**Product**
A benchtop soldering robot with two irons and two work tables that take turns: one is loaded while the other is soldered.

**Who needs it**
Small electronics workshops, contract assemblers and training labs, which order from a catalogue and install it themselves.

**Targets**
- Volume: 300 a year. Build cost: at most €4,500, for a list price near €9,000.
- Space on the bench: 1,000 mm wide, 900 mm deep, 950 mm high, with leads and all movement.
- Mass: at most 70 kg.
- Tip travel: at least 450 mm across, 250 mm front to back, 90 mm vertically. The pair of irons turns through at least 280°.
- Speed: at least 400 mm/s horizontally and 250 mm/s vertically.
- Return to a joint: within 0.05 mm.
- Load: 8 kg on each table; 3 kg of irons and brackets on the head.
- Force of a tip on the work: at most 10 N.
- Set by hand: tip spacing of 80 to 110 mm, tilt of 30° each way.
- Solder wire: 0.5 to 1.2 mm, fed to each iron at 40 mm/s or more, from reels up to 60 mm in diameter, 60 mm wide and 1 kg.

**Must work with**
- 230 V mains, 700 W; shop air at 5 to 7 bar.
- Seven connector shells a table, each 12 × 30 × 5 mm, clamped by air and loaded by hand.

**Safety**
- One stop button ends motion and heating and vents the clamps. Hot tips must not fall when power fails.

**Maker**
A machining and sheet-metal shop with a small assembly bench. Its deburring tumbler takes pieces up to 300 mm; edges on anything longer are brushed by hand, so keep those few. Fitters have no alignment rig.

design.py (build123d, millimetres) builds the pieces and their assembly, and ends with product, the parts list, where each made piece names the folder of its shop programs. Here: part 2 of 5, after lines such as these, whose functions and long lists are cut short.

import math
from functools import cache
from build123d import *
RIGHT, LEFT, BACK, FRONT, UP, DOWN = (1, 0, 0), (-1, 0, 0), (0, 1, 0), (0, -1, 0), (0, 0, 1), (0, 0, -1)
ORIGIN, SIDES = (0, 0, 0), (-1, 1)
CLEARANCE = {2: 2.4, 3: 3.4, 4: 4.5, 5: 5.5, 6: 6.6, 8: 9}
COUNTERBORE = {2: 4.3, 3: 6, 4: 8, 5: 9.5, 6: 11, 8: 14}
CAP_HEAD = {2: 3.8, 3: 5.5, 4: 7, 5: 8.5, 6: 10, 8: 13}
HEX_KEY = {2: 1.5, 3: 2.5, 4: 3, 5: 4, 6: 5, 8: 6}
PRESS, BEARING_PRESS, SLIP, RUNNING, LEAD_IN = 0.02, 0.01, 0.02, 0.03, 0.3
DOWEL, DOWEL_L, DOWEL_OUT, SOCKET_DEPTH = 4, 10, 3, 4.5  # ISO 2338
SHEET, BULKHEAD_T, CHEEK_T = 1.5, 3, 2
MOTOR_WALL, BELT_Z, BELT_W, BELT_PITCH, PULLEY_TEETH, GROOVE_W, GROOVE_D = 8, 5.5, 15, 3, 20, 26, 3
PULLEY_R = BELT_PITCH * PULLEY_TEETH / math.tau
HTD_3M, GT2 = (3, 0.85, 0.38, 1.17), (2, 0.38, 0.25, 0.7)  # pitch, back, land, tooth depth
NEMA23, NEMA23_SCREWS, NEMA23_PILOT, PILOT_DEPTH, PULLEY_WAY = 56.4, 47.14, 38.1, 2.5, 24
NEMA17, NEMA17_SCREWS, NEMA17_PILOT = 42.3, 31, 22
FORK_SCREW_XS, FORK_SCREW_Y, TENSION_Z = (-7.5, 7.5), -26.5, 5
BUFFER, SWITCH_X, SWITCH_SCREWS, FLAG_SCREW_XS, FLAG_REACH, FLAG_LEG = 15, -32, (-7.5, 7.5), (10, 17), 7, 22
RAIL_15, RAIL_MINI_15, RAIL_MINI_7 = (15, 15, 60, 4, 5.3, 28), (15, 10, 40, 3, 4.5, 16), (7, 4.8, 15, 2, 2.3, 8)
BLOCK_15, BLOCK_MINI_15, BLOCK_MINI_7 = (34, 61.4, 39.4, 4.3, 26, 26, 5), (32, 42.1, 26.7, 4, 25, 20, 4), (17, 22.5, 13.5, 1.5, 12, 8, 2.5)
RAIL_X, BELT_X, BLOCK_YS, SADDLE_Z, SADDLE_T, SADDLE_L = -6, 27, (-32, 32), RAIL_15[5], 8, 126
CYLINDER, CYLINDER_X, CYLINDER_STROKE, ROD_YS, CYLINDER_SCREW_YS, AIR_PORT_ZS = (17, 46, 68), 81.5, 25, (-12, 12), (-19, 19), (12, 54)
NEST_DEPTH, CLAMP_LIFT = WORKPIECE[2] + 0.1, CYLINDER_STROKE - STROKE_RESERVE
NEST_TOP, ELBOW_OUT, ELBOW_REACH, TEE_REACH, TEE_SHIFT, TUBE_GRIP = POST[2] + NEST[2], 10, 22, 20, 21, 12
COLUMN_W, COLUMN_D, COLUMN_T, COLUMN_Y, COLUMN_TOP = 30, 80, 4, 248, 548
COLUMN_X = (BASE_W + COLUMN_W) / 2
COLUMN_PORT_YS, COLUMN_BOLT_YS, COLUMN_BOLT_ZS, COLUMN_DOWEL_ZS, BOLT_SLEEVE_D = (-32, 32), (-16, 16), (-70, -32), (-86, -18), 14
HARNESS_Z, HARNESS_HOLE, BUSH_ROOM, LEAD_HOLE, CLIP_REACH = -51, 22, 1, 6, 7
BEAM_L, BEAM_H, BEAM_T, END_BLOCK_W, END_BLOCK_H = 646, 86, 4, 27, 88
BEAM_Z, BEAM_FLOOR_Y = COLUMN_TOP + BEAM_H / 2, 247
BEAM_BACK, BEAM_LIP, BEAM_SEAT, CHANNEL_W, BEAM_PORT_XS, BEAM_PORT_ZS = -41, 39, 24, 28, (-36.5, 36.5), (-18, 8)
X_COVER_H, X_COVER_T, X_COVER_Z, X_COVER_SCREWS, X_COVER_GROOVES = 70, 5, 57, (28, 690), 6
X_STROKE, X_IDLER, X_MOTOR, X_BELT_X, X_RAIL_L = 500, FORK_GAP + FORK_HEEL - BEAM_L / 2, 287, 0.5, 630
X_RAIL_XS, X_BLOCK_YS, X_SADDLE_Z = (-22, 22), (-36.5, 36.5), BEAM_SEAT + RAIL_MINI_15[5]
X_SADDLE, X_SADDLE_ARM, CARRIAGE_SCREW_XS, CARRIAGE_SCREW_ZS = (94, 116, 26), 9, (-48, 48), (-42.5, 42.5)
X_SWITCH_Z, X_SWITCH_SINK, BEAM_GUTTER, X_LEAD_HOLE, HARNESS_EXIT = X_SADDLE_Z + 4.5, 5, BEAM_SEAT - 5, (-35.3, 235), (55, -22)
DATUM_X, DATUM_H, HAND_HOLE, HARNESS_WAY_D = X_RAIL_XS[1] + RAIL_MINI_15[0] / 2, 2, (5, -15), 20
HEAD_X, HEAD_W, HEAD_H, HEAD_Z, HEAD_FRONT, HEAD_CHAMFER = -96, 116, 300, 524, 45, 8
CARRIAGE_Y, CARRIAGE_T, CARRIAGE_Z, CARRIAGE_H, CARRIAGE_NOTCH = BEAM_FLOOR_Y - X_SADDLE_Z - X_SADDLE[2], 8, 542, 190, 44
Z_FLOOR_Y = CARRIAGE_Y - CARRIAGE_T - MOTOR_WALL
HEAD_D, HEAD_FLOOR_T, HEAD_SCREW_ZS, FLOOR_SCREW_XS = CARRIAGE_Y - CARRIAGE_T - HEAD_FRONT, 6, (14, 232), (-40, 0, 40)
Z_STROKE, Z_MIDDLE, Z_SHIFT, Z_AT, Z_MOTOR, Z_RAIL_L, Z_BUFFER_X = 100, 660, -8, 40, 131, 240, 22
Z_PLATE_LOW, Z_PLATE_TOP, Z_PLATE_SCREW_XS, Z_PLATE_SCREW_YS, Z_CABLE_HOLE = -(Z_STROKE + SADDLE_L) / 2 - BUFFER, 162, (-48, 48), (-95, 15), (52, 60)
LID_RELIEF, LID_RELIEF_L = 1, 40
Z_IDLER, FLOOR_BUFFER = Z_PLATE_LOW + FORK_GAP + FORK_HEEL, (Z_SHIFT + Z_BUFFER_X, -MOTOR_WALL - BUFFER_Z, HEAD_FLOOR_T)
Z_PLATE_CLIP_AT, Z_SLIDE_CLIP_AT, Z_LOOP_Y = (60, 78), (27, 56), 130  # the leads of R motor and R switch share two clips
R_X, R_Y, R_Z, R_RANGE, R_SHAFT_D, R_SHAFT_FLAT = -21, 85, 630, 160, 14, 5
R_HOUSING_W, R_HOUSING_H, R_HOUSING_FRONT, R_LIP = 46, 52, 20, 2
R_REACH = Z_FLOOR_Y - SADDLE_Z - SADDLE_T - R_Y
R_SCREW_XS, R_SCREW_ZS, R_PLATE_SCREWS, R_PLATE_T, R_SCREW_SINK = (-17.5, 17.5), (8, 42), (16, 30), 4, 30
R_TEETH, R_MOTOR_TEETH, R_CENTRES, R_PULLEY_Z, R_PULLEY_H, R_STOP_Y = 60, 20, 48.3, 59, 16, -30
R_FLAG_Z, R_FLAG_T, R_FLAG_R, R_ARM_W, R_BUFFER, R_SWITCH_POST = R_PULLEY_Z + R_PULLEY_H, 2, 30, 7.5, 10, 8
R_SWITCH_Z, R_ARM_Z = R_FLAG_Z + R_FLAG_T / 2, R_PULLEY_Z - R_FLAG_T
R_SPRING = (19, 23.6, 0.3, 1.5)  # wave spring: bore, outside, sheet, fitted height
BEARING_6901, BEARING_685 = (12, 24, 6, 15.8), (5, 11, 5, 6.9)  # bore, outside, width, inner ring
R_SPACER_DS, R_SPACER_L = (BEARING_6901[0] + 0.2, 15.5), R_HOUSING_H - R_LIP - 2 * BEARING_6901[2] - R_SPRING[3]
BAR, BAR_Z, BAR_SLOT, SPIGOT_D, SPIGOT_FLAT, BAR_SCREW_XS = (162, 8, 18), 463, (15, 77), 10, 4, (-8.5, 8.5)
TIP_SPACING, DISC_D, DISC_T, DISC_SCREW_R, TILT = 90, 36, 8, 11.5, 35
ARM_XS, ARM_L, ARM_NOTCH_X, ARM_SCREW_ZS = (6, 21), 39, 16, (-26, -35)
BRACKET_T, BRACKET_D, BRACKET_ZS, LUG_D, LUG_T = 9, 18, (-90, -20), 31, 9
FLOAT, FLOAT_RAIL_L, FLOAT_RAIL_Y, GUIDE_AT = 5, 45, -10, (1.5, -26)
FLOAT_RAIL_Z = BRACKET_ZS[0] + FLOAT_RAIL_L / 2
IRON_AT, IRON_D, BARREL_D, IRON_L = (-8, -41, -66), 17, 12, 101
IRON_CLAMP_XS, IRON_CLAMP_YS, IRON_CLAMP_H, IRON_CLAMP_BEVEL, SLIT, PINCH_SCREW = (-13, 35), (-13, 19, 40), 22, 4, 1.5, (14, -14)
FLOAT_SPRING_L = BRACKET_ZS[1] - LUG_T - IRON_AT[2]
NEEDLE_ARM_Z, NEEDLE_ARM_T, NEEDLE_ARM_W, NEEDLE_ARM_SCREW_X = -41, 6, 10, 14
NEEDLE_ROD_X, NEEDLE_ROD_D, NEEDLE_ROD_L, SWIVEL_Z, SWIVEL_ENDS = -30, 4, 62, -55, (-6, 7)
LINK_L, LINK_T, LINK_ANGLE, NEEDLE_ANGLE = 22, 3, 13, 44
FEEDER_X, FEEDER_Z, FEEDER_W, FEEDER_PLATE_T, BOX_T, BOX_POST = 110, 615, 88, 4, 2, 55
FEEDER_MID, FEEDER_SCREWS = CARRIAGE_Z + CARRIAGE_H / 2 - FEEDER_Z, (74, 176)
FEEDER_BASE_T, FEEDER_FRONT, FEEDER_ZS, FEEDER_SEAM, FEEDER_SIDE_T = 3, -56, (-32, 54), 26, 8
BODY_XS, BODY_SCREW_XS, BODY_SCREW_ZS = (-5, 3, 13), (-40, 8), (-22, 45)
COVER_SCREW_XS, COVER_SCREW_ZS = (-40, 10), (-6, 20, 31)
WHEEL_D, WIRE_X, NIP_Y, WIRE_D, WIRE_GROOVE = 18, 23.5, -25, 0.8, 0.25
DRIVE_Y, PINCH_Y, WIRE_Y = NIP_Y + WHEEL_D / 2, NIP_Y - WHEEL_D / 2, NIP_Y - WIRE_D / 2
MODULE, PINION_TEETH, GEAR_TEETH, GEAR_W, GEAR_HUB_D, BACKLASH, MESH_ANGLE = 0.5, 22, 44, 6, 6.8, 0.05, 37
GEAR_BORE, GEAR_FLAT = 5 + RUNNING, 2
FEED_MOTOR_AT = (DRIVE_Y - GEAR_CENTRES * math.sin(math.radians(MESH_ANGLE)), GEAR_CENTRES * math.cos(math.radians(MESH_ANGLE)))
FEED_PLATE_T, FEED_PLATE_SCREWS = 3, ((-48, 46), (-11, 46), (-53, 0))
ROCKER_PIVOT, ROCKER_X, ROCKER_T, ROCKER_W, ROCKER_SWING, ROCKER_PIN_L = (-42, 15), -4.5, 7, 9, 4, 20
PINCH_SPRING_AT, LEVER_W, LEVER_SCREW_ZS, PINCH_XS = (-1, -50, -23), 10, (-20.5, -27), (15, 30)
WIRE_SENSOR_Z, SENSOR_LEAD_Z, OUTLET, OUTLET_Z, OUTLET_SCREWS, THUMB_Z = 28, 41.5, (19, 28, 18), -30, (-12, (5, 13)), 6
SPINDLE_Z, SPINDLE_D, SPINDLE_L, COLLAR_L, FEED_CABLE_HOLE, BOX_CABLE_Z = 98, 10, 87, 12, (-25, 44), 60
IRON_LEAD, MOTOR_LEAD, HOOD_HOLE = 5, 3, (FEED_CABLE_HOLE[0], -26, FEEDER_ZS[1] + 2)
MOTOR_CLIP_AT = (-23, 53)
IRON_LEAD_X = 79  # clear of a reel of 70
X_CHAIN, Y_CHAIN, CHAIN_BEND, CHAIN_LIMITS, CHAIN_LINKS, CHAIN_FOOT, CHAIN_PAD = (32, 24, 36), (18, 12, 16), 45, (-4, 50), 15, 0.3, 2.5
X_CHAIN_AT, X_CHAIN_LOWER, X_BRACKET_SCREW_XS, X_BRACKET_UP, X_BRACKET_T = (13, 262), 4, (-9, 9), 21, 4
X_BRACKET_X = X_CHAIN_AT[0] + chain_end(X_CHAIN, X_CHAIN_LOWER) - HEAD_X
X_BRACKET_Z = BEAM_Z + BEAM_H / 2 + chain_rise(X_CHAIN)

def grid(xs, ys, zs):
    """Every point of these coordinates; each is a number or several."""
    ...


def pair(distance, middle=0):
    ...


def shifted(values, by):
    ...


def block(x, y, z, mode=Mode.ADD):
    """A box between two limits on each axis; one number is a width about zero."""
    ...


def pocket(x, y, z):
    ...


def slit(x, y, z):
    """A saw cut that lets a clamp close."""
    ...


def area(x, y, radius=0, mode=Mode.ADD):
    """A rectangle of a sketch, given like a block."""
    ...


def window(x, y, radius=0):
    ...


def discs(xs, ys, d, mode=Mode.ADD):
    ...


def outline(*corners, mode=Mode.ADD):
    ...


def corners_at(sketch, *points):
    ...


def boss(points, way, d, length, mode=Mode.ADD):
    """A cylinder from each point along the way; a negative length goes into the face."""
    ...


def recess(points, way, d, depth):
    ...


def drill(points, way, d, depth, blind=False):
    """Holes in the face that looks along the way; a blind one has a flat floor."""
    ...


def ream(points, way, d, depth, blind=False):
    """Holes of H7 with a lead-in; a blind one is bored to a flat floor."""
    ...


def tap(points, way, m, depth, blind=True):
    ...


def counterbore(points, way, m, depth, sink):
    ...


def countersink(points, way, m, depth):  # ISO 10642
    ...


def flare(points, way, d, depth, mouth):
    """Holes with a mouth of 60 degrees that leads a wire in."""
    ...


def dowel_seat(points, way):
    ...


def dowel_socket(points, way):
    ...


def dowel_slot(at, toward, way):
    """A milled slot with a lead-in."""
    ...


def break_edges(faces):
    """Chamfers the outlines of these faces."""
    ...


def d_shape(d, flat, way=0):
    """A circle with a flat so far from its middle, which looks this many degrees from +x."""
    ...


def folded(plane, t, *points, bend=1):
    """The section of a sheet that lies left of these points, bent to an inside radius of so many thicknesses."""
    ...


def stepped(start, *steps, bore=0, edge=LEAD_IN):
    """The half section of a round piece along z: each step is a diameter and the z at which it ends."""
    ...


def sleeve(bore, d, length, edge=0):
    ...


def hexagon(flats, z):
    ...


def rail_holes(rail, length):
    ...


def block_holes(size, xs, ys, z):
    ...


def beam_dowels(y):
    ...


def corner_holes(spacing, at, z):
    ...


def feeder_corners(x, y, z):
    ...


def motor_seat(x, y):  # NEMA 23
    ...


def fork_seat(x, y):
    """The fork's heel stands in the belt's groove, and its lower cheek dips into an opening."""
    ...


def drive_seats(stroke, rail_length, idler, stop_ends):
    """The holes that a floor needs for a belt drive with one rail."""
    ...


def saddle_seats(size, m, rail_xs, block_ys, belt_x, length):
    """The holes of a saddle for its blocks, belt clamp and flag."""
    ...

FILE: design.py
def make_beam():
    inner = BEAM_H / 2 - BEAM_T
    with BuildPart() as beam:
        with BuildSketch(Plane.XZ):
            area(BEAM_H, (BEAM_BACK, BEAM_LIP), 1)
            window(2 * inner, (BEAM_SEAT, BEAM_LIP))
            window(CHANNEL_W, (-GROOVE_D, BEAM_SEAT))
            window(2 * inner, (BEAM_BACK + BEAM_T, -MOTOR_WALL), 2)
            for side in SIDES:
                window((side * (X_RAIL_XS[1] + 8), side * inner), (BEAM_GUTTER, BEAM_SEAT))
                window((side * (CHANNEL_W / 2 + BEAM_T), side * inner), (0, BEAM_SEAT - MOTOR_WALL), 2)
            discs(BEAM_PORT_XS, BEAM_PORT_ZS, 9)
            area((DATUM_X, DATUM_X + 3), (BEAM_GUTTER, BEAM_SEAT + DATUM_H))  # the upper rail is set against this edge
        extrude(amount=BEAM_L / 2, both=True)
        with BuildSketch(Plane.XY.offset(BEAM_BACK)):
            area(pair(NEMA23 + 2, X_BELT_X), pair(NEMA23 + 22, X_MOTOR - 10), 7)
        extrude(amount=BEAM_T, mode=Mode.SUBTRACT)
        motor_seat(X_BELT_X, X_MOTOR)
        tap(grid(X_RAIL_XS, rail_holes(RAIL_MINI_15, X_RAIL_L), BEAM_SEAT), UP, 3, MOTOR_WALL, blind=False)
        fork_seat(X_BELT_X, X_IDLER)
        for side in SIDES:
            tap(grid(BEAM_PORT_XS, side * BEAM_L / 2, BEAM_PORT_ZS), (0, side, 0), 5, 16)
            dowel_seat(beam_dowels(side * BEAM_L / 2), (0, side, 0))
        drill([(*X_LEAD_HOLE, BEAM_GUTTER)], UP, 5, BEAM_GUTTER + MOTOR_WALL)
        drill([(BEAM_H / 2, *HARNESS_EXIT)], RIGHT, HARNESS_HOLE, 12)
        tap([(BEAM_H / 2, X_CHAIN[0] / 2 - X_CHAIN_AT[0], BEAM_FLOOR_Y - X_CHAIN_AT[1])], RIGHT, 3, 11, blind=False)
    return beam.part


def end_block(side):
    """Its origin lies on the face that meets the beam; side is 1 at the motor's end."""
    inward, outward, top = (0, -side, 0), (0, side, 0), END_BLOCK_H - BEAM_H / 2
    column_y, column_z = side * (COLUMN_X - BEAM_L / 2), BEAM_FLOOR_Y - COLUMN_Y
    with BuildPart() as end:
        block((-BEAM_H / 2, top), (0, side * END_BLOCK_W), (BEAM_BACK, X_COVER_Z))
        counterbore(grid(BEAM_PORT_XS, side * END_BLOCK_W, BEAM_PORT_ZS), outward, 5, END_BLOCK_W, 5.4)
        counterbore(grid(top, column_y, shifted(COLUMN_PORT_YS, column_z)), RIGHT, 8, END_BLOCK_H, 6.5)
        tap(grid(pair(X_COVER_SCREWS[0]), side * (X_COVER_SCREWS[1] - BEAM_L) / 2, X_COVER_Z), UP, 4, 9)
        tap([(0, 0, X_SADDLE_Z + SADDLE_T / 2)], inward, 4, 10)
        hole, slot = beam_dowels(0)
        dowel_socket([hole], inward)
        dowel_slot(slot, hole, inward)
        if side > 0:
            with BuildSketch(Plane.XZ):  # keeps the home switch behind the squeezed buffer
                area(pair(19, SWITCH_X), pair(22.6, X_SWITCH_Z), 2.2)
            extrude(amount=-X_SWITCH_SINK, mode=Mode.SUBTRACT)
            tap(grid(SWITCH_X, X_SWITCH_SINK, shifted(SWITCH_SCREWS, X_SWITCH_Z)), inward, 3, 4)
        else:
            counterbore([(X_BELT_X, -END_BLOCK_W, TENSION_Z)], outward, 4, END_BLOCK_W, 5)
            with BuildSketch(Plane.XZ) as way:  # leads the harness from the column into the back of the beam
                outline((-50, -14), (-31, -14), (-22, -27), (20, -27), (20, -3), (-6, -3), (-16, 4), (-50, 4))
                fillet(way.vertices(), 6.5)
            extrude(amount=HARNESS_WAY_D, mode=Mode.SUBTRACT)
            drill([(HAND_HOLE[0], -END_BLOCK_W, HAND_HOLE[1])], outward, HARNESS_HOLE, END_BLOCK_W - HARNESS_WAY_D)
    return end.part


def make_left_end_block():
    return end_block(1)


def make_right_end_block():
    return end_block(-1)


def make_x_saddle():
    width, length, height = X_SADDLE
    with BuildPart() as saddle:
        block(width, length, (0, height))
        pocket(width - 2 * X_SADDLE_ARM, length, (SADDLE_T, height))
        saddle_seats(BLOCK_MINI_15, 3, X_RAIL_XS, X_BLOCK_YS, X_BELT_X, length)
        tap(grid(CARRIAGE_SCREW_ZS, CARRIAGE_SCREW_XS, height), UP, 4, 11)
    return saddle.part


def make_x_cover():
    half = X_COVER_H / 2
    with BuildPart() as cover:
        with BuildSketch(Plane.XZ) as section:
            outline((-half, 0), (half, 0), (half, 2.5), (half - 8, X_COVER_T), (8 - half, X_COVER_T), (-half, 2.5))
            fillet(corners_at(section, (-half, 0), (half, 0)), 0.5)
            with Locations((0, X_COVER_T)), GridLocations(X_COVER_GROOVES, 1, 4, 1):
                Rectangle(1.2, 1.2, mode=Mode.SUBTRACT)
        extrude(amount=BEAM_L / 2 + END_BLOCK_W, both=True)
        drill(corner_holes(X_COVER_SCREWS, ORIGIN, X_COVER_T), UP, CLEARANCE[4], X_COVER_T)
    return cover.part


# Head

def make_carriage_plate():
    """Its origin lies in the middle of its back face."""
    middle = CARRIAGE_Z + CARRIAGE_H / 2
    with BuildPart() as plate:
        with BuildSketch(Plane.XZ):
            area(2 * FEEDER_X + FEEDER_W, CARRIAGE_H, 2)
            window(2 * FEEDER_X - FEEDER_W, (CARRIAGE_H / 2 - CARRIAGE_NOTCH, CARRIAGE_H), 7)
        extrude(amount=CARRIAGE_T)
        break_edges(plate.faces().filter_by(Plane.XZ))
        counterbore(grid(CARRIAGE_SCREW_XS, -CARRIAGE_T, shifted(CARRIAGE_SCREW_ZS, BEAM_Z - middle)), FRONT, 4, CARRIAGE_T, 4.4)
        tap(grid(Z_PLATE_SCREW_XS, -CARRIAGE_T, shifted(Z_PLATE_SCREW_YS, Z_MIDDLE - middle)), FRONT, 5, CARRIAGE_T, blind=False)
        for x in pair(2 * FEEDER_X):
            tap(feeder_corners(x, -CARRIAGE_T, 0), FRONT, 4, CARRIAGE_T, blind=False)
            drill([(x, -CARRIAGE_T, BOX_CABLE_Z)], FRONT, 12.5, CARRIAGE_T)
            tap([(x + MOTOR_CLIP_AT[0], -CARRIAGE_T, MOTOR_CLIP_AT[1])], FRONT, 3, CARRIAGE_T, blind=False)
        tap(grid(pair(2 * IRON_LEAD_X, CLIP_REACH), -CARRIAGE_T / 2, CARRIAGE_H / 2), UP, 3, 6)  # for the clips of the leads
    return plate.part


def make_z_plate():
    """Its top narrows where the welded lid keeps the cover's sides from springing."""
    left, right = pair(HEAD_W - 2 * SHEET, -Z_SHIFT)
    shoulder = Z_PLATE_TOP - LID_RELIEF_L
    with BuildPart() as plate:
        with BuildSketch():
            outline((left, Z_PLATE_LOW), (right, Z_PLATE_LOW), (right, shoulder), (right - LID_RELIEF, Z_PLATE_TOP), (left + LID_RELIEF, Z_PLATE_TOP), (left, shoulder))
        extrude(amount=-MOTOR_WALL)
        with BuildSketch():
            with Locations((BELT_X, 0)):
                SlotCenterToCenter(2 * Z_MOTOR, GROOVE_W, rotation=90)
        extrude(amount=-GROOVE_D, mode=Mode.SUBTRACT)
        drive_seats(Z_STROKE, Z_RAIL_L, Z_IDLER, [1])
        motor_seat(BELT_X, Z_MOTOR)
        counterbore(grid(shifted(Z_PLATE_SCREW_XS, -Z_SHIFT), Z_PLATE_SCREW_YS, 0), UP, 5, MOTOR_WALL, 5.4)
        drill([(*Z_CABLE_HOLE, 0)], UP, 12, MOTOR_WALL)
        tap([(*Z_PLATE_CLIP_AT, 0)], UP, 3, MOTOR_WALL, blind=False)
        drill(grid(shifted(CARRIAGE_SCREW_XS, -Z_SHIFT), shifted(CARRIAGE_SCREW_ZS, BEAM_Z - Z_MIDDLE), 0), UP, COUNTERBORE[4], MOTOR_WALL)  # the head comes off whole through these
        tap(grid(shifted(X_BRACKET_SCREW_XS, X_BRACKET_X - Z_SHIFT), X_BRACKET_Z + X_BRACKET_UP - Z_MIDDLE, 0), UP, 4, MOTOR_WALL, blind=False)
        tap(grid(shifted(FLOOR_SCREW_XS, -Z_SHIFT), Z_PLATE_LOW, -MOTOR_WALL / 2), FRONT, 4, 8)
        for x, way in ((left, LEFT), (right, RIGHT)):
            tap(grid(x, shifted(HEAD_SCREW_ZS, HEAD_Z - Z_MIDDLE), -MOTOR_WALL / 2), way, 4, 8)
    return plate.part


def make_z_slide():
    low, shaft_x = R_Z - Z_MIDDLE - Z_AT, R_X - Z_SHIFT
    with BuildPart() as slide:
        with BuildSketch():
            area((SWITCH_X - 3, BELT_X + 6), SADDLE_L, 2)
            area((SWITCH_X - 3, shaft_x + R_HOUSING_W / 2), (low, 0), 2)
        extrude(amount=SADDLE_T)
        saddle_seats(BLOCK_15, 4, RAIL_X, BLOCK_YS, BELT_X, SADDLE_L)
        tap(grid(shifted(R_SCREW_XS, shaft_x), shifted(R_SCREW_ZS, low), SADDLE_T), UP, 4, SADDLE_T, blind=False)
        tap(grid(shifted(SWITCH_SCREWS, shaft_x), low + R_SWITCH_Z, SADDLE_T) + [(*Z_SLIDE_CLIP_AT, SADDLE_T)], UP, 3, SADDLE_T, blind=False)
    return slide.part


def head_plan(inset):
    """The head's outline from its back face, so far inside the cover's skin."""
    x, y, c = HEAD_W / 2 - inset, inset - HEAD_D, HEAD_CHAMFER - inset * (2 - math.sqrt(2))
    return (-x, 0), (-x, y + c), (c - x, y), (x - c, y), (x, y + c), (x, 0)


def make_head_cover():
    with BuildPart() as cover:
        extrude(folded(Plane.XY, SHEET, *head_plan(0)), HEAD_H)
        for side in SIDES:
            drill(grid(side * HEAD_W / 2, -MOTOR_WALL / 2, HEAD_SCREW_ZS), (side, 0, 0), CLEARANCE[4], SHEET)
    return cover.part


def make_head_lid():
    with BuildPart() as lid:
        with BuildSketch() as plan:
            outline(*head_plan(SHEET))
            fillet(corners_at(plan, *head_plan(SHEET)[1:5]), SHEET)
        extrude(amount=SHEET)
    return lid.part


def make_head_floor():
    with BuildPart() as floor:
        with BuildSketch():
            outline(*head_plan(SHEET + 0.5))
        extrude(amount=HEAD_FLOOR_T)
        drill([(R_X, R_Y - HEAD_FRONT - HEAD_D, 0)], DOWN, R_SHAFT_D + 2, HEAD_FLOOR_T)
        drill([(Z_SHIFT + BELT_X, -MOTOR_WALL - TENSION_Z, 0)], DOWN, CLEARANCE[4], HEAD_FLOOR_T)
        drill(grid(FLOOR_SCREW_XS, -MOTOR_WALL / 2, 0), DOWN, CLEARANCE[4], HEAD_FLOOR_T)
        tap([FLOOR_BUFFER], UP, 4, HEAD_FLOOR_T, blind=False)
    return floor.part


def make_x_chain_bracket():
    reach = X_CHAIN_AT[1] - Z_FLOOR_Y - MOTOR_WALL
    with BuildPart() as bracket:
        extrude(folded(Plane.YZ, X_BRACKET_T, (0, X_BRACKET_UP + 7), (0, 0), (reach + X_CHAIN[2] / 2, 0), bend=1.5), 16, both=True)
        drill(grid(X_BRACKET_SCREW_XS, 0, X_BRACKET_UP), FRONT, CLEARANCE[4], X_BRACKET_T)
        drill([(0, reach, 0)], DOWN, CLEARANCE[3], X_BRACKET_T)
    return bracket.part


# R axis: origins on the shaft's axis

def make_r_housing():
    with BuildPart() as housing:
        block(R_HOUSING_W, (-R_HOUSING_FRONT, R_REACH), (0, R_HOUSING_H))
        ream([(0, 0, R_HOUSING_H)], UP, BEARING_6901[1] + SLIP, R_HOUSING_H - R_LIP, blind=True)  # bearings 6901, bonded
        with BuildSketch():
            area(20, (19, R_REACH - 5), 7)
        extrude(amount=R_HOUSING_H, mode=Mode.SUBTRACT)
        drill([(0, 0, R_LIP)], UP, 21, R_LIP)
        counterbore(grid(R_SCREW_XS, -R_HOUSING_FRONT, R_SCREW_ZS), FRONT, 4, R_HOUSING_FRONT + R_REACH, R_SCREW_SINK)
        tap(corner_holes(R_PLATE_SCREWS, ORIGIN, R_HOUSING_H), UP, 3, 8)
    return housing.part


def make_r_motor_plate():
    with BuildPart() as plate:
        with BuildSketch():
            area((-R_HOUSING_W / 2, R_CENTRES + 24), (R_STOP_Y - 7, 24), 5)
            with Locations((R_CENTRES, 0)):  # NEMA 17, in slots that tension the belt
                SlotCenterToCenter(2, NEMA17_PILOT + 0.4, mode=Mode.SUBTRACT)
                with GridLocations(NEMA17_SCREWS, NEMA17_SCREWS, 2, 2):
                    SlotCenterToCenter(2, CLEARANCE[3], mode=Mode.SUBTRACT)
        extrude(amount=R_PLATE_T)
        drill([(0, 0, R_PLATE_T)], UP, R_SPRING[0] - 1, R_PLATE_T)
        countersink(corner_holes(R_PLATE_SCREWS, ORIGIN, R_PLATE_T), UP, 3, R_PLATE_T)
        tap([(0, R_STOP_Y, R_PLATE_T)], UP, 4, R_PLATE_T, blind=False)
    return plate.part


R_SHAFT_LOW, R_THREAD = BAR_Z - BAR[2] / 2 - R_Z, (R_FLAG_Z + 0.5, R_FLAG_Z + 10)


def make_r_shaft():
    """Its two flats lie in line: the lower clocks the crossbar, the upper the stop arm, pulley and flag."""
    with BuildPart() as shaft:
        bore = BEARING_6901[0]
        revolve(stepped(R_SHAFT_LOW, (SPIGOT_D, R_SHAFT_LOW + BAR[2]), (R_SHAFT_D, R_LIP), (bore, R_THREAD[0] - 2), (bore - 1.5, R_THREAD[0]), (bore, R_THREAD[1])), Axis.Z)
        pocket(SPIGOT_D, (-SPIGOT_D, -SPIGOT_FLAT), (R_SHAFT_LOW, R_SHAFT_LOW + BAR[2]))
        pocket(bore, (-bore, -R_SHAFT_FLAT), (R_ARM_Z - 1, R_THREAD[1]))
        ream([(0, -SPIGOT_FLAT, BAR_Z - R_Z)], FRONT, DOWEL - PRESS, SPIGOT_FLAT + SPIGOT_D / 2)  # the crossbar hangs on this dowel
    return shaft.part


def make_r_inner_spacer():
    """Takes the nut's force from one inner ring to the other, past the balls."""
    return sleeve(*R_SPACER_DS, R_SPACER_L, LEAD_IN)


def make_r_pulley_spacer():
    return sleeve(*R_SPACER_DS, R_ARM_Z - R_HOUSING_H + R_SPRING[3], LEAD_IN)


def r_shaft_hole():
    add(d_shape(BEARING_6901[0] + 0.2, R_SHAFT_FLAT + 0.1, -90), mode=Mode.SUBTRACT)


def make_r_flag():
    """A half disc: the home switch sees on which side of zero the axis stands, and the edge is home."""
    with BuildPart() as flag:
        with BuildSketch():
            Circle(R_FLAG_R)
            window((-R_FLAG_R - 1, 0), 2 * R_FLAG_R + 2)
            Circle(11)
            r_shaft_hole()
        extrude(amount=R_FLAG_T)
    return flag.part


def make_r_stop_arm():
    """Meets a rubber buffer three degrees beyond each end of the range."""
    with BuildPart() as arm:
        with BuildSketch():
            Circle(11)
            area(R_ARM_W, (0, 2 - R_STOP_Y), 1)
            r_shaft_hole()
        extrude(amount=R_FLAG_T)
    return arm.part


def make_crossbar():
    length, t, height = BAR
    with BuildPart() as bar:
        with BuildSketch(Plane.XZ):
            area(length, height, 1)
            with GridLocations(sum(BAR_SLOT), 1, 2, 1):
                SlotOverall(BAR_SLOT[1] - BAR_SLOT[0], CLEARANCE[4], mode=Mode.SUBTRACT)
        extrude(amount=t)
        drill(grid(BAR_SCREW_XS, -t, 0), FRONT, CLEARANCE[4], t)
        dowel_socket([ORIGIN], BACK)
    return bar.part


def make_shaft_clamp():
    """Stands 0.5 off the crossbar, so that its screws press the shaft's flat on it."""
    face = 0.5 - SPIGOT_FLAT
    with BuildPart() as clamp:
        with BuildSketch():
            area(26, (face, 11), 1)
            Circle(SPIGOT_D / 2, mode=Mode.SUBTRACT)
            window(SPIGOT_D, (face, 0))
        extrude(amount=BAR[2] / 2, both=True)
        tap(grid(BAR_SCREW_XS, face, 0), FRONT, 4, 11 - face, blind=False)
    return clamp.part


# Iron holders: pivot plate and bracket share the origin in the middle of the disc's back

def make_pivot_plate():
    with BuildPart() as plate:
        with BuildSketch(Plane.XZ) as face:
            Circle(DISC_D / 2)
            outline((ARM_XS[0], 0), (DISC_D / 2, 0), (ARM_XS[1], -12), (ARM_XS[1], -ARM_L), (ARM_XS[0], -ARM_L))
            fillet(corners_at(face, (ARM_XS[0], -DISC_D / 2)), 2.2)
            window((ARM_NOTCH_X, ARM_XS[1] + 5), pair(9, ARM_SCREW_ZS[0]), 1.7)
            for middle in (0, 180):
                with BuildLine(mode=Mode.PRIVATE):
                    arc = CenterArc((0, 0), DISC_SCREW_R, middle - TILT, 2 * TILT)
                SlotArc(arc, CLEARANCE[4], mode=Mode.SUBTRACT)
        extrude(amount=DISC_T)
        drill([(0, -DISC_T, 0)], FRONT, CLEARANCE[4], DISC_T)
        drill([(ARM_NOTCH_X, -DISC_T / 2, ARM_SCREW_ZS[0])], RIGHT, CLEARANCE[3], ARM_NOTCH_X - ARM_XS[0])
        countersink([(ARM_XS[1], -DISC_T / 2, ARM_SCREW_ZS[1])], RIGHT, 3, ARM_XS[1] - ARM_XS[0])
    return plate.part


def make_nut_strip():
    with BuildPart() as strip:
        with BuildSketch(Plane.XZ):
            area(2 * DISC_SCREW_R + 10, 12, 2)
        extrude(amount=-4)
        tap(grid((-DISC_SCREW_R, 0, DISC_SCREW_R), 0, 0), FRONT, 4, 4, blind=False)
    return strip.part


def make_slide_bracket():
    face, top = ARM_XS[0], BRACKET_ZS[1]
    with BuildPart() as bracket:
        with BuildSketch(Plane.YZ.offset(face)) as side:
            area((-BRACKET_D, 0), BRACKET_ZS)
            area((-LUG_D, 0), (top - LUG_T, top))
            fillet(corners_at(side, (-BRACKET_D, top - LUG_T)), 4.5)
        extrude(amount=-BRACKET_T)
        tap(grid(face, -DISC_T / 2, ARM_SCREW_ZS), RIGHT, 3, BRACKET_T, blind=False)
        tap(grid(face, FLOAT_RAIL_Y, shifted(rail_holes(RAIL_MINI_7, FLOAT_RAIL_L), FLOAT_RAIL_Z)), RIGHT, 2, 5)
        drill([(*GUIDE_AT, top)], UP, CLEARANCE[3], LUG_T)
    return bracket.part


FLOAT_FACE, FLOAT_Y = ARM_XS[0] + RAIL_MINI_7[5] - IRON_AT[0], FLOAT_RAIL_Y - IRON_AT[1]


def float_screws(x):
    return grid(x, pair(BLOCK_MINI_7[4], FLOAT_Y), pair(BLOCK_MINI_7[5], -IRON_CLAMP_H / 2))


def make_iron_clamp():
    """Its origin lies on the iron's axis, in its top face."""
    (left, right), (front, back, tail) = IRON_CLAMP_XS, IRON_CLAMP_YS
    with BuildPart() as clamp:
        with BuildSketch() as plan:
            outline((left, front), (right, front), (right, tail), (FLOAT_FACE, tail), (FLOAT_FACE, back), (left, back))
            fillet(corners_at(plan, (FLOAT_FACE, back)), 3.2)
        extrude(amount=-IRON_CLAMP_H)
        chamfer(clamp.edges().filter_by(Axis.Y).group_by(Axis.Z)[0].sort_by(Axis.X)[-1], IRON_CLAMP_BEVEL)
        slit(SLIT, (IRON_D / 2 - 1, back), (-IRON_CLAMP_H, 0))
        ream([ORIGIN], UP, IRON_D, IRON_CLAMP_H)
        counterbore([(left, *PINCH_SCREW)], LEFT, 3, -left, 3.4)
        tap([(0, *PINCH_SCREW)], LEFT, 3, 8)
        tap([(GUIDE_AT[0] - IRON_AT[0], GUIDE_AT[1] - IRON_AT[1], 0)], UP, 3, 7.5)
        counterbore(float_screws(right), RIGHT, 2, right - FLOAT_FACE, 3)
    return clamp.part


GUIDE_STUD, GUIDE_TOP = 6, FLOAT_SPRING_L + LUG_T + 5


def make_guide_pin():
    """Carries the float spring; its shoulder and its nut end the iron's travel."""
    with BuildPart() as pin:
        revolve(stepped(-GUIDE_STUD, (3, -1.3), (2.3, 0), (4.4, FLOAT_SPRING_L - FLOAT), (3, GUIDE_TOP)), Axis.Z)
    return pin.part


def make_needle_arm():
    t, half = NEEDLE_ARM_T, NEEDLE_ARM_W / 2
    with BuildPart() as arm:
        with BuildSketch() as plan:
            Circle(BARREL_D / 2 + 3)
            area((NEEDLE_ROD_X - 7, NEEDLE_ARM_SCREW_X + 4), NEEDLE_ARM_W, 1)
            fillet(plan.vertices().filter_by(lambda v: 5 < abs(v.X) < 8), 3.2)
        extrude(amount=t)
        slit((BARREL_D / 2 - 1, NEEDLE_ARM_SCREW_X + 4), SLIT, (0, t))
        ream([(0, 0, t)], UP, BARREL_D, t)
        ream([(NEEDLE_ROD_X, 0, t)], UP, NEEDLE_ROD_D, t)
        tap([(NEEDLE_ROD_X - 7, 0, t / 2)], LEFT, 3, 6, blind=False)
        drill([(NEEDLE_ARM_SCREW_X, half, t / 2)], BACK, CLEARANCE[3], half - SLIT / 2)
        tap([(NEEDLE_ARM_SCREW_X, -half, t / 2)], FRONT, 3, half - SLIT / 2, blind=False)
    return arm.part


def make_needle_rod():
    return sleeve(0, NEEDLE_ROD_D, NEEDLE_ROD_L, LEAD_IN)


def make_swivel():
    """A screw in one end grips the rod or needle; one in the other end clamps it to the link."""
    low, high = SWIVEL_ENDS
    with BuildPart() as swivel:
        revolve(stepped(low, (8, high)), Axis.Z)
        tap([(0, 0, high)], UP, 3, high - low, blind=False)
        drill([(0, 4, 0)], BACK, NEEDLE_ROD_D + 0.1, 8)
    return swivel.part


def make_needle_link():
    with BuildPart() as link:
        with BuildSketch(Plane.XZ):
            area(8, (-LINK_L - 4, 4), 2)
        extrude(amount=-LINK_T)
        drill(grid(0, 0, (0, -LINK_L)), FRONT, CLEARANCE[3], LINK_T)
    return link.part


# Feeders

def make_feeder_box():
    """An open tray behind the feeder plate; its origin lies in the middle of its back."""
    depth, half_w, half_h, bend = BOX_T + BOX_POST, FEEDER_W / 2, CARRIAGE_H / 2, 2 * BOX_T
    with BuildPart() as box:
        extrude(folded(Plane.XY, BOX_T, (half_w, -depth), (half_w, 0), (-half_w, 0), (-half_w, -depth)), half_h - bend, both=True)
        extrude(folded(Plane.YZ, BOX_T, (-depth, -half_h), (0, -half_h), (0, half_h), (-depth, half_h)), half_w - bend, both=True)
        for side in SIDES:
            block((side * half_w, side * (half_w - BOX_T)), (-depth, -bend - 1), CARRIAGE_H - BOX_T)
        drill(feeder_corners(0, 0, 0), BACK, CLEARANCE[4], BOX_T)
        drill([(0, 0, BOX_CABLE_Z)], BACK, 12, BOX_T)
    return box.part


def make_feeder_plate():
    with BuildPart() as plate:
        with BuildSketch(Plane.XZ):
            area(FEEDER_W, pair(CARRIAGE_H, FEEDER_MID), 1.5)
        extrude(amount=FEEDER_PLATE_T)
        countersink(feeder_corners(0, -FEEDER_PLATE_T, FEEDER_MID), FRONT, 4, FEEDER_PLATE_T)
        drill([(0, 0, SPINDLE_Z)], BACK, CLEARANCE[6], FEEDER_PLATE_T)
        countersink(grid(BODY_SCREW_XS, 0, BODY_SCREW_ZS), BACK, 3, FEEDER_PLATE_T)
        drill([(FEED_CABLE_HOLE[0], 0, FEED_CABLE_HOLE[1])], BACK, 10, FEEDER_PLATE_T)
    return plate.part


def make_feeder_base():
    with BuildPart() as base:
        with BuildSketch(Plane.XZ):
            area((-FEEDER_W / 2, BODY_XS[2]), FEEDER_ZS, 1)
            area(FEEDER_W, (-61, -17), 1)
        extrude(amount=FEEDER_BASE_T)
        drill(grid(BODY_SCREW_XS, 0, BODY_SCREW_ZS), BACK, CLEARANCE[3], FEEDER_BASE_T)
        drill([(FEED_CABLE_HOLE[0], 0, FEED_CABLE_HOLE[1])], BACK, 10.5, FEEDER_BASE_T)
    return base.part

def make_feeder_body():
    left, floor, right = BODY_XS
    wall = right - floor
    with BuildPart() as body:
        block((left, right), (FEEDER_FRONT, -FEEDER_BASE_T), FEEDER_ZS)
        with BuildSketch(Plane.YZ.offset(left)):  # room for gears and rocker
            area((PINCH_SPRING_AT[1], 10), (FEEDER_ZS[0] - 10, 24), 5)
        extrude(amount=floor - left, mode=Mode.SUBTRACT)
        ream([(right, DRIVE_Y, 0)], RIGHT, BEARING_685[1] - BEARING_PRESS, wall)  # bearings 685, N7
        ream([(right, *ROCKER_PIVOT)], RIGHT, DOWEL + RUNNING, wall)
        drill([(right, PINCH_Y, 0)], RIGHT, 9, wall)
        drill([(right, *FEED_MOTOR_AT)], RIGHT, 6, wall)
        drill([(right, WIRE_Y, SENSOR_LEAD_Z)], RIGHT, 5, right - left)
        tap(grid(right, WIRE_Y, shifted(SWITCH_SCREWS, WIRE_SENSOR_Z)), RIGHT, 3, 7.5)
        tap(grid(right, WIRE_Y + OUTLET_SCREWS[0], shifted(OUTLET_SCREWS[1], OUTLET_Z)), RIGHT, 3, 7)
        tap([(left, *at) for at in FEED_PLATE_SCREWS], LEFT, 3, 7)
        tap(grid(BODY_SCREW_XS[1], -FEEDER_BASE_T, BODY_SCREW_ZS), BACK, 3, 7)
        tap(grid(COVER_SCREW_XS[1], FEEDER_FRONT, COVER_SCREW_ZS), FRONT, 2, 5)
        tap([(PINCH_SPRING_AT[0], FEEDER_FRONT, PINCH_SPRING_AT[2])], FRONT, 5, PINCH_SPRING_AT[1] - FEEDER_FRONT, blind=False)
    return body.part


def make_feeder_side():
    with BuildPart() as side:
        with BuildSketch(Plane.YZ):
            area((FEEDER_FRONT, -FEEDER_BASE_T), FEEDER_ZS)
            window((FEED_MOTOR_AT[0] - NEMA17 / 2 - 0.5, 5), pair(NEMA17 + 1, FEED_MOTOR_AT[1]), 3.5)
        extrude(amount=FEEDER_SIDE_T / 2, both=True)
        tap(grid(0, -FEEDER_BASE_T, BODY_SCREW_ZS), BACK, 3, 7)
        tap(grid(0, FEEDER_FRONT, COVER_SCREW_ZS), FRONT, 2, 5)
    return side.part


def feed_motor_holes(x):
    return grid(x, pair(NEMA17_SCREWS, FEED_MOTOR_AT[0]), pair(NEMA17_SCREWS, FEED_MOTOR_AT[1]))


def make_feeder_motor_plate():
    with BuildPart() as plate:
        with BuildSketch(Plane.YZ):
            area((FEEDER_FRONT, -FEEDER_BASE_T), (-10, FEEDER_ZS[1]), 2)
        extrude(amount=-FEED_PLATE_T)
        drill([(0, *FEED_MOTOR_AT)], RIGHT, NEMA17_PILOT + 0.2, FEED_PLATE_T)  # NEMA 17
        countersink(feed_motor_holes(0), RIGHT, 3, FEED_PLATE_T)
        ream([(0, *ROCKER_PIVOT)], RIGHT, DOWEL + RUNNING, FEED_PLATE_T)
        drill([(0, *at) for at in FEED_PLATE_SCREWS], RIGHT, CLEARANCE[3], FEED_PLATE_T)
        drill([(0, WIRE_Y, SENSOR_LEAD_Z)], RIGHT, LEAD_HOLE, FEED_PLATE_T)
    return plate.part


def make_feeder_hood():
    x, y, top = HOOD_HOLE
    with BuildPart() as hood:
        extrude(folded(Plane.YZ.offset(-FEEDER_W / 2), 1, (-FEEDER_FRONT - 1, top), (-1, top), (-1, FEEDER_SEAM + 0.5)), BODY_XS[2] + FEEDER_W / 2)
        drill(grid(COVER_SCREW_XS, 0, COVER_SCREW_ZS[2]), BACK, CLEARANCE[2], 1)
        drill([(x, y - FEEDER_FRONT, top)], UP, LEAD_HOLE, 1)
    return hood.part


def make_feeder_cover():
    with BuildPart() as cover:
        with BuildSketch(Plane.XZ):
            area((-FEEDER_W / 2, BODY_XS[2]), (FEEDER_ZS[0], FEEDER_SEAM - 0.5))
            window((ROCKER_X - LEVER_W - 1.5, ROCKER_X + 0.5), (FEEDER_ZS[0], -14))
        extrude(amount=1)
        drill(grid(COVER_SCREW_XS, 0, COVER_SCREW_ZS[:2]), BACK, CLEARANCE[2], 1)
        drill([(PINCH_SPRING_AT[0], 0, PINCH_SPRING_AT[2])], BACK, 4, 1)
    return cover.part


def gear_outline(teeth):
    """Involute teeth of 20 degrees; one points along +x."""
    pitch_r = MODULE * teeth / 2
    base, root, tip = pitch_r * math.cos(math.radians(20)), pitch_r - 1.25 * MODULE, pitch_r + MODULE

    def involute(r):
        angle = math.acos(min(base / r, 1))
        return math.tan(angle) - angle

    def flank(k, side, r):
        angle = k * math.tau / teeth + side * ((math.pi * MODULE / 2 - BACKLASH) / (2 * pitch_r) + involute(pitch_r) - involute(r) + 0.1 * MODULE / r * (r == root))
        return r * math.cos(angle), r * math.sin(angle)

    with BuildSketch() as gear:
        with BuildLine():
            for k in range(teeth):
                ThreePointArc(*(flank(k, -1, r) for r in (root, pitch_r, tip)))
                Line(flank(k, -1, tip), flank(k, 1, tip))
                ThreePointArc(*(flank(k, 1, r) for r in (tip, pitch_r, root)))
                Line(flank(k, 1, root), flank(k + 1, -1, root))
        make_face()
    return gear.sketch


def broach(length):
    """The D-shaped bore of a gear."""
    extrude(d_shape(GEAR_BORE, GEAR_FLAT + RUNNING / 2), length, mode=Mode.SUBTRACT)


def gear_bore(length):
    drill([(0, 0, length)], UP, 2 * GEAR_FLAT - 0.1, length)
    broach(length)


def make_feed_pinion():
    with BuildPart() as pinion:
        extrude(gear_outline(PINION_TEETH), GEAR_W)
        gear_bore(GEAR_W)
    return pinion.part


def make_feed_gear():
    with BuildPart() as gear:
        extrude(gear_outline(GEAR_TEETH), GEAR_W)
        boss([(0, 0, GEAR_W)], UP, GEAR_HUB_D, 1)
        gear_bore(GEAR_W + 1)
    return gear.part


KNURL, JOURNAL = pair(8, WIRE_X), (BODY_XS[1] - GEAR_W - 1, BODY_XS[2])


def make_feed_wheel():
    with BuildPart() as wheel:
        revolve(stepped(JOURNAL[0], (BEARING_685[0], JOURNAL[1]), (GEAR_HUB_D, KNURL[0]), (WHEEL_D, KNURL[1])), Axis.Z)
        pocket((GEAR_FLAT, BEARING_685[0]), BEARING_685[0], (JOURNAL[0], BODY_XS[1]))
    return wheel.part


def make_pinch_wheel():
    low, high = PINCH_XS[0] + 0.1, PINCH_XS[1] - 0.1
    with BuildPart() as wheel:
        revolve(stepped(low, (WHEEL_D, WIRE_X - 0.45), (WHEEL_D - 2 * WIRE_GROOVE, WIRE_X + 0.45), (WHEEL_D, high)), Axis.Z)
        ream([(0, 0, high)], UP, 5, high - low)
    return wheel.part


def make_pinch_axle():
    with BuildPart() as axle:
        revolve(stepped(ROCKER_X, (5, ROCKER_X + ROCKER_T), (6.5, PINCH_XS[0]), (4.95, PINCH_XS[1])), Axis.Z)
        tap([(0, 0, PINCH_XS[1])], UP, 3, 7)
    return axle.part


def make_pinch_rocker():
    """Its pin is tight in it, and turns in the body on one side and in the motor plate on the other."""
    with BuildPart() as rocker:
        with BuildSketch(Plane.YZ) as side:
            for end in (ROCKER_PIVOT, (PINCH_Y, LEVER_SCREW_ZS[1])):
                SlotCenterPoint(((PINCH_Y + end[0]) / 2, end[1] / 2), end, ROCKER_W)
            fillet(corners_at(side, (PINCH_Y - ROCKER_W / 2, -1)), 5)
        extrude(amount=ROCKER_T)
        ream([(ROCKER_T, *ROCKER_PIVOT)], RIGHT, DOWEL - PRESS, ROCKER_T)
        ream([(ROCKER_T, PINCH_Y, 0)], RIGHT, 5 - PRESS, ROCKER_T)
        tap(grid(ROCKER_T, PINCH_Y, LEVER_SCREW_ZS), RIGHT, 3, ROCKER_T, blind=False)
        drill([(ROCKER_T / 2, PINCH_Y - ROCKER_W / 2, PINCH_SPRING_AT[2])], FRONT, 5.2, 1.5, blind=True)
    return rocker.part


def make_release_lever():
    top, low, nose = LEVER_SCREW_ZS[0] + 3.5, LEVER_SCREW_ZS[1] - 3.5, FEEDER_FRONT - 6
    with BuildPart() as lever:
        with BuildSketch(Plane.YZ) as side:
            outline((PINCH_Y + 5, top), (nose, top), (nose - 6, low - 15), (nose - 1, low - 15), (nose + 4, low), (PINCH_Y + 5, low))
            fillet(corners_at(side, (nose, top), (nose + 4, low)), 4.5)
        extrude(amount=-LEVER_W)
        pocket((-1, 0), (nose - 10, PINCH_Y - 10), (low - 20, top))
        drill(grid(0, PINCH_Y, LEVER_SCREW_ZS), RIGHT, CLEARANCE[3], LEVER_W)
    return lever.part


GUIDE_POST_STUD, GUIDE_POST_NECK, SWITCH_BASE = 8, 4.5, 3


def make_wire_guide():
    """Its nut locks it with the eye in line, and holds the wire sensor down."""
    with BuildPart() as post:
        revolve(stepped(-GUIDE_POST_STUD, (3, GUIDE_POST_NECK), (6, 13)), Axis.Z)
        drill([(0, 3, WIRE_X - BODY_XS[2] - SWITCH_BASE)], BACK, 1.6, 6)
    return post.part


def make_outlet_block():
    """Its origin lies on the wire, in its underside."""
    left = BODY_XS[2] - WIRE_X
    right = left + OUTLET[0]
    with BuildPart() as outlet:
        block((left, right), pair(OUTLET[1], -3), (0, OUTLET[2]))
        drill([ORIGIN], DOWN, 6, 10.5, blind=True)
        flare([(0, 0, OUTLET[2])], UP, 1.6, OUTLET[2] - 10, 4)
        counterbore(grid(right, *OUTLET_SCREWS), RIGHT, 3, OUTLET[0], 4)
        tap([(right, 0, THUMB_Z)], RIGHT, 3, right - 2, blind=False)
    return outlet.part


NIPPLE_D, NIPPLE_L, NIPPLE_GRIP, NIPPLE_SCREW_Z = 10, 19, 17, -5.5


def make_tube_nipple():
    """A set screw holds the PTFE feed tube in its lower end."""
    with BuildPart() as nipple:
        revolve(stepped(-NIPPLE_L, (NIPPLE_D, 0), (5.9, 10)), Axis.Z)
        drill([(0, 0, -NIPPLE_L)], DOWN, 3, NIPPLE_GRIP, blind=True)
        drill([(0, 0, 10)], UP, 1.6, 10 + NIPPLE_L - NIPPLE_GRIP)
        tap([(0, -NIPPLE_D / 2, NIPPLE_SCREW_Z)], FRONT, 3, 4, blind=False)
    return nipple.part


def make_spool_spindle():
    with BuildPart() as spindle:
        revolve(stepped(0, (22, 8), (14, SPINDLE_L - COLLAR_L), (SPINDLE_D - 0.1, SPINDLE_L - 3)), Axis.Z)
        tap([ORIGIN], DOWN, 6, 14)
    return spindle.part


def make_spool_collar():
    with BuildPart() as collar:
        revolve(stepped(0, (18, COLLAR_L), edge=1), Axis.Z)
        drill([(0, 0, COLLAR_L)], UP, SPINDLE_D, COLLAR_L)
        tap([(0, 9, COLLAR_L / 2)], BACK, 4, 5, blind=False)
    return collar.part


PINCH_SPRING_L = PINCH_Y - ROCKER_W / 2 + 1.5 - PINCH_SPRING_AT[1]
FLOAT_SPRING, PINCH_SPRING = (0.5, 5.8, 18, 52), (0.6, 5, 9, 16)  # wire, outside, active coils, free length


def make_float_spring():
    return sleeve(FLOAT_SPRING[1] - 2 * FLOAT_SPRING[0], FLOAT_SPRING[1], FLOAT_SPRING_L)


def make_pinch_spring():
    return sleeve(PINCH_SPRING[1] - 2 * PINCH_SPRING[0], PINCH_SPRING[1], PINCH_SPRING_L)


# Bought fasteners

def socket(flats, z, depth):
    extrude(hexagon(flats, z), -depth, mode=Mode.SUBTRACT)


def make_cap_screw(m, length):  # ISO 4762
    with BuildPart() as screw:
        revolve(stepped(-length, (m, 0), (CAP_HEAD[m], m), edge=m / 10), Axis.Z)
        socket(HEX_KEY[m], m, 0.55 * m)
    return screw.part


def make_button_screw(m, length):  # ISO 7380
    r, h = 0.95 * m, 0.55 * m
    with BuildPart() as screw:
        with BuildSketch(Plane.XZ):
            with BuildLine():
                Polyline((0.4 * m, h), (0, h), (0, -length), (m / 2, -length), (m / 2, 0), (r, 0), (r, 0.15 * h))
                RadiusArc((r, 0.15 * h), (0.4 * m, h), -1.2 * m)
            make_face()
        revolve(axis=Axis.Z)
        socket(0.5 * m + 0.5, h, 0.6 * h)
    return screw.part


def make_sunk_screw(m, length):  # ISO 10642
    with BuildPart() as screw:
        with BuildSketch(Plane.XZ):
            outline((0, 0), (0, -length), (m / 2, -length), (m / 2, -0.62 * m), (1.12 * m, 0))
        revolve(axis=Axis.Z)
        socket(0.5 * m + 0.5, 0, 0.44 * m)
    return screw.part


def make_pan_screw(m, length):  # ISO 7045
    with BuildPart() as screw:
        revolve(stepped(-length, (m, 0), (2 * m, 0.8 * m), edge=0), Axis.Z)
        fillet(screw.faces().sort_by(Axis.Z)[-1].edges(), 0.4 * m)
        pocket(m, 0.5, (0.4 * m, m))
        pocket(0.5, m, (0.4 * m, m))
    return screw.part


def make_set_screw(m, length):  # ISO 4026
    with BuildPart() as screw:
        boss([ORIGIN], DOWN, m, length)
        socket(m / 2, 0, 0.4 * length)
    return screw.part


def make_nut(m, flats, height):
    with BuildPart() as nut:
        extrude(hexagon(flats, 0), height)
        recess([ORIGIN], DOWN, m, height)
    return nut.part


def make_standoff(m, flats, length, stud):
    with BuildPart() as post:
        extrude(hexagon(flats, 0), length)
        boss([ORIGIN], DOWN, m, stud)
        recess([(0, 0, length)], UP, m, 2 * m)
    return post.part


def make_round(start, *steps, bore=0, edge=0):
    with BuildPart() as piece:
        revolve(stepped(start, *steps, bore=bore, edge=edge), Axis.Z)
    return piece.part


def make_bush(d, length):
    """Lines a cable's hole."""
    return make_round(-length, (d, 0), (d + 2, 1.5), bore=d - 1.6, edge=LEAD_IN)


def make_hole_plug():
    with BuildPart() as plug:
        revolve(stepped(-COLUMN_T, (HARNESS_HOLE + 0.6, 0), (HARNESS_HOLE + 3, 1.5)), Axis.Z)
        recess([ORIGIN], UP, HARNESS_HOLE - 4, COLUMN_T)
    return plug.part


def clip_eye(d, along=0):
    return -max(CLIP_REACH, d / 2 + 4.5), along, d / 2 + 1


def make_p_clip(d):
    """Its origin lies under its screw; the cable runs along y."""
    with BuildPart() as clip:
        block((clip_eye(d)[0], 3.5), 7, (0, 2))
        boss([clip_eye(d, -3.5)], BACK, d + 2, 7)
        recess([clip_eye(d, 3.5)], BACK, d, 7)
        drill([ORIGIN], DOWN, 3.2, 2)
    return clip.part


# Bought drive parts

def rail_section(rail, play):
    w, h = rail[0] / 2 + play, rail[1]
    waist = w - rail[0] / 9
    side = [(w, -play), (w, 0.45 * h), (waist, 0.58 * h), (waist, 0.68 * h), (w, 0.8 * h), (w, h + play)]
    with BuildSketch(Plane.XZ) as section:
        outline(*side, *((-x, z) for x, z in side[::-1]))
    return section.sketch


def make_rail(size, length):
    _, height, _, m, sink, _ = size
    with BuildPart() as rail:
        extrude(rail_section(size, 0), length / 2, both=True)
        counterbore(grid(0, rail_holes(size, length), height), UP, m, height, sink)
    return rail.part


def make_block(rail, size):
    width, length, steel, gap, _, _, thread = size
    m, top = rail[3], rail[5]
    with BuildPart() as runner:
        block(width, steel, (gap, top))
        block(0.97 * width, length, (gap, 0.96 * top))
        extrude(rail_section(rail, 0.05), length, both=True, mode=Mode.SUBTRACT)
        recess(block_holes(size, 0, 0, top), UP, m, thread)
    return runner.part


def make_stepper(side, length, brake=0):
    """NEMA 17 or 23: the flange's face lies at z = 0, the leads leave at -y."""
    large = side == NEMA23
    screws, pilot, shaft = (NEMA23_SCREWS, NEMA23_PILOT, 8) if large else (NEMA17_SCREWS, NEMA17_PILOT, 5)
    with BuildPart() as motor:
        block(side, side, (-length, 0))
        chamfer(motor.edges().filter_by(Axis.Z), 4)
        if large:
            with GridLocations(side, side, 2, 2):
                pocket(19, 19, (-length, -5))
        if brake:
            boss([(0, 0, -length)], DOWN, 52, brake)
        boss([ORIGIN], UP, pilot, 1.6)
        recess(corner_holes((screws, screws), ORIGIN, 0), UP, 5.1 if large else 3, 5)
        recess([(0, 0, 1.6)], UP, shaft + 0.1, 10)
        recess([(0, 0, -8)], UP, 0.55 * side + 0.4, length - 16)
        pocket(10, (-side / 2, 3 - side / 2), (2 - length, 7 - length))
    return motor.part


def make_rotor(side, length):
    shaft, reach, flat = (8, 21, 15) if side == NEMA23 else (5, 24, 20)
    with BuildPart() as rotor:
        revolve(stepped(8.1 - length, (0.55 * side, -8.1), (shaft, reach)), Axis.Z)
        pocket((shaft / 2 - 0.5, shaft), shaft, (reach - flat, reach))
    return rotor.part


def pulley_teeth(form, teeth, z):
    pitch, _, land, depth = form
    r = pitch * teeth / math.tau - land
    with BuildSketch(Plane.XY.offset(z)) as section:
        Circle(r)
        with PolarLocations(r - depth - 0.08 + pitch / 3, teeth):
            Circle(pitch / 3, mode=Mode.SUBTRACT)
    return section.sketch


def pulley_rim(form, teeth, low, high):
    flange = form[0] * teeth / math.pi + 3.9
    boss([(0, 0, low), (0, 0, high - 1)], UP, flange, 1)
    extrude(pulley_teeth(form, teeth, low + 1), high - low - 2)


PULLEY_ZS = pair(BELT_W + 4, BELT_Z)


def make_pulley(form, teeth, bore, hub, low, high):
    """Its hub lies below the rim and has an M3 set screw at +x."""
    with BuildPart() as pulley:
        pulley_rim(form, teeth, low, high)
        boss([(0, 0, low)], DOWN, hub, 7)
        recess([(0, 0, high)], UP, bore, high - low + 7)
        recess([(hub / 2, 0, low - 3.5)], RIGHT, 3, hub / 2)
    return pulley.part


def make_drive_pulley():
    """It has no hub: two M4 set screws lie between its teeth, one on the shaft's flat."""
    low, high = PULLEY_ZS
    with BuildPart() as pulley:
        pulley_rim(HTD_3M, PULLEY_TEETH, low, high)
        recess([(0, 0, high)], UP, 8, high - low)
        for way in (RIGHT, BACK):
            boss([(0, 0, BELT_Z)], way, 4, PULLEY_R, Mode.SUBTRACT)
    return pulley.part


def make_idler():
    low, high = PULLEY_ZS
    with BuildPart() as idler:
        pulley_rim(HTD_3M, PULLEY_TEETH, low, high)
        recess([(0, 0, high)], UP, 9, high - low)
        for z, way in ((low, DOWN), (high, UP)):
            recess([(0, 0, z)], way, BEARING_685[1] - BEARING_PRESS, BEARING_685[2])
    return idler.part


def make_belt(form, width, first, second, centres, tooth_at=0):
    """Round pulleys of so many teeth at the origin and at +y; the run at -x has a tooth at tooth_at."""
    pitch, back, land, depth = form
    r1, r2 = (pitch * teeth / math.tau for teeth in (first, second))
    lean = math.asin((r1 - r2) / centres)
    run = centres * math.cos(lean)

    def on_run(side, along, out):
        return side * ((r1 + out) * math.cos(lean) - along * math.sin(lean)), (r1 + out) * math.sin(lean) + along * math.cos(lean)

    tooth = ((-0.32, 0), (-0.17, depth), (0.17, depth), (0.32, 0))
    teeth = [(tooth_at % pitch + pitch * (k + u), -land - h) for k in range(2, int(run / pitch) - 2) for u, h in tooth]
    with BuildPart() as belt:
        with BuildSketch():
            for out, row, mode in ((back, [], Mode.ADD), (-land, teeth, Mode.SUBTRACT)):
                with BuildLine():
                    for side in SIDES:
                        Polyline(*(on_run(side, *p) for p in [(0, out), *row, (run, out)]))
                    ThreePointArc(on_run(-1, 0, out), (0, -r1 - out), on_run(1, 0, out))
                    ThreePointArc(on_run(-1, run, out), (0, centres + r2 + out), on_run(1, run, out))
                make_face(mode=mode)
        extrude(amount=width / 2, both=True)
    return belt.part


def make_inner_ring(size):
    return sleeve(size[0], size[3], size[2])


def make_outer_ring(size):
    return sleeve(size[3] + 0.1, size[1], size[2], LEAD_IN)


def make_wave_spring():
    bore, outside, t, height = R_SPRING
    turns = [math.radians(a) for a in range(0, 360, 10)]
    rims = [Edge.make_spline([(d / 2 * math.cos(a), d / 2 * math.sin(a), (height - t) * (1 + math.cos(3 * a)) / 2) for a in turns], periodic=True) for d in (bore, outside)]
    with BuildPart() as spring:
        extrude(Face.make_surface_from_curves(*rims), t, dir=UP)
    return spring.part


def make_optical_switch():
    with BuildPart() as switch:
        block(13.4, 22, (0, SWITCH_BASE))
        block(13.4, 6.4, (0, 14))
        pocket(6, 6.4, (4, 14))
        drill(grid(0, SWITCH_SCREWS, 0), DOWN, 3.2, SWITCH_BASE)
    return switch.part


def make_sensor_lever():
    """It slants across the slot of a wire sensor; the wire pushes it aside, and its flag then shuts the light off."""
    with BuildPart() as lever:
        with BuildSketch(Plane.XY.offset(WIRE_X - BODY_XS[2])):
            outline((-3, 3), (-3, 2), (1, -3), (1.8, -3))
        extrude(amount=2.5, both=True)
    return lever.part


@cache
def make_chain_link(size):
    """Outer cheeks round the origin, inner cheeks with pins one pitch along x; it bends toward +z."""
    pitch, height, width = size
    r, cheek, bar = height / 2, width / 12, height / 8
    back, belly = (r * math.tan(math.radians(abs(end) / 2)) for end in CHAIN_LIMITS)
    with BuildPart() as link:
        with BuildSketch(Plane.XZ):
            outline((back, -r), (pitch - back, -r), (pitch - belly, r), (belly, r))
        extrude(amount=width / 2, both=True)
        pocket((0, pitch), width - 4 * cheek, height - 2 * bar)
        for side in SIDES:
            way, outer, inner = (0, side, 0), side * width / 2, side * (width / 2 - cheek)
            recess([(pitch, outer, 0)], way, height - bar + 0.2, cheek + 0.1)
            recess([(0, inner, 0)], way, height - bar + 0.2, cheek)
            boss([(0, outer, 0)], way, height - bar, -cheek)
            boss([(pitch, inner - side * cheek, 0)], way, height - bar, cheek - 0.1)
            boss([(pitch, outer, 0)], way, height / 2, -cheek - 0.1)
            recess([(0, outer, 0)], way, height / 2 + 0.1, cheek)
    return link.part


def make_chain_end(size, links, foot, bore):
    """The end of a chain, with a foot under its last link; it is screwed down, or has a threaded insert."""
    pitch, height, width = size
    x = (1.5 - links) * pitch
    with BuildPart() as end:
        with Locations(*[(-k * pitch, 0, 0) for k in range(links)]):
            add(make_chain_link(size))
        if links > 1:
            block((x, pitch / 2), width - 1, height / 2)
            pocket((x, pitch / 2), 2 * width / 3, height / 2)
        block(pair(pitch / 2, x), width / 2, (-height / 2 - foot, 4 - CHAIN_FOOT - height / 2))
        recess([(x, 0, 0)], UP, bore, height)
        recess([(x, 0, height / 2)], UP, 6.5, height / 2)
    return end.part


# Bought air parts

def make_cylinder():
    width, depth, height = CYLINDER
    with BuildPart() as body:
        block(width, depth, (0, height))
        chamfer(body.edges().filter_by(Axis.Z), 1)
        recess(grid(0, ROD_YS, height), UP, 6.1, 20)
        recess(grid(0, ROD_YS, 50), UP, 10, CYLINDER_STROKE + 8)
        recess(grid(0, CYLINDER_SCREW_YS, 0), DOWN, 3, 7)
        recess(grid(0, -depth / 2, AIR_PORT_ZS), FRONT, 5, 4.5)
    return body.part


def make_cylinder_rod():
    low = 50 - CLAMP_LIFT - 8
    with BuildPart() as rod:
        revolve(stepped(low, (9.9, low + 8), (6, NEST_TOP)), Axis.Z)
        recess([(0, 0, NEST_TOP)], UP, 3, 8)
    return rod.part


def make_elbow_stem():
    with BuildPart() as stem:
        revolve(stepped(-3.5, (5, ELBOW_OUT + 5), (8, ELBOW_OUT + 7), (3, ELBOW_OUT + 11), (7, ELBOW_OUT + 15)), Axis.Z)
        extrude(hexagon(8, 0), ELBOW_OUT - 5)
    return stem.part
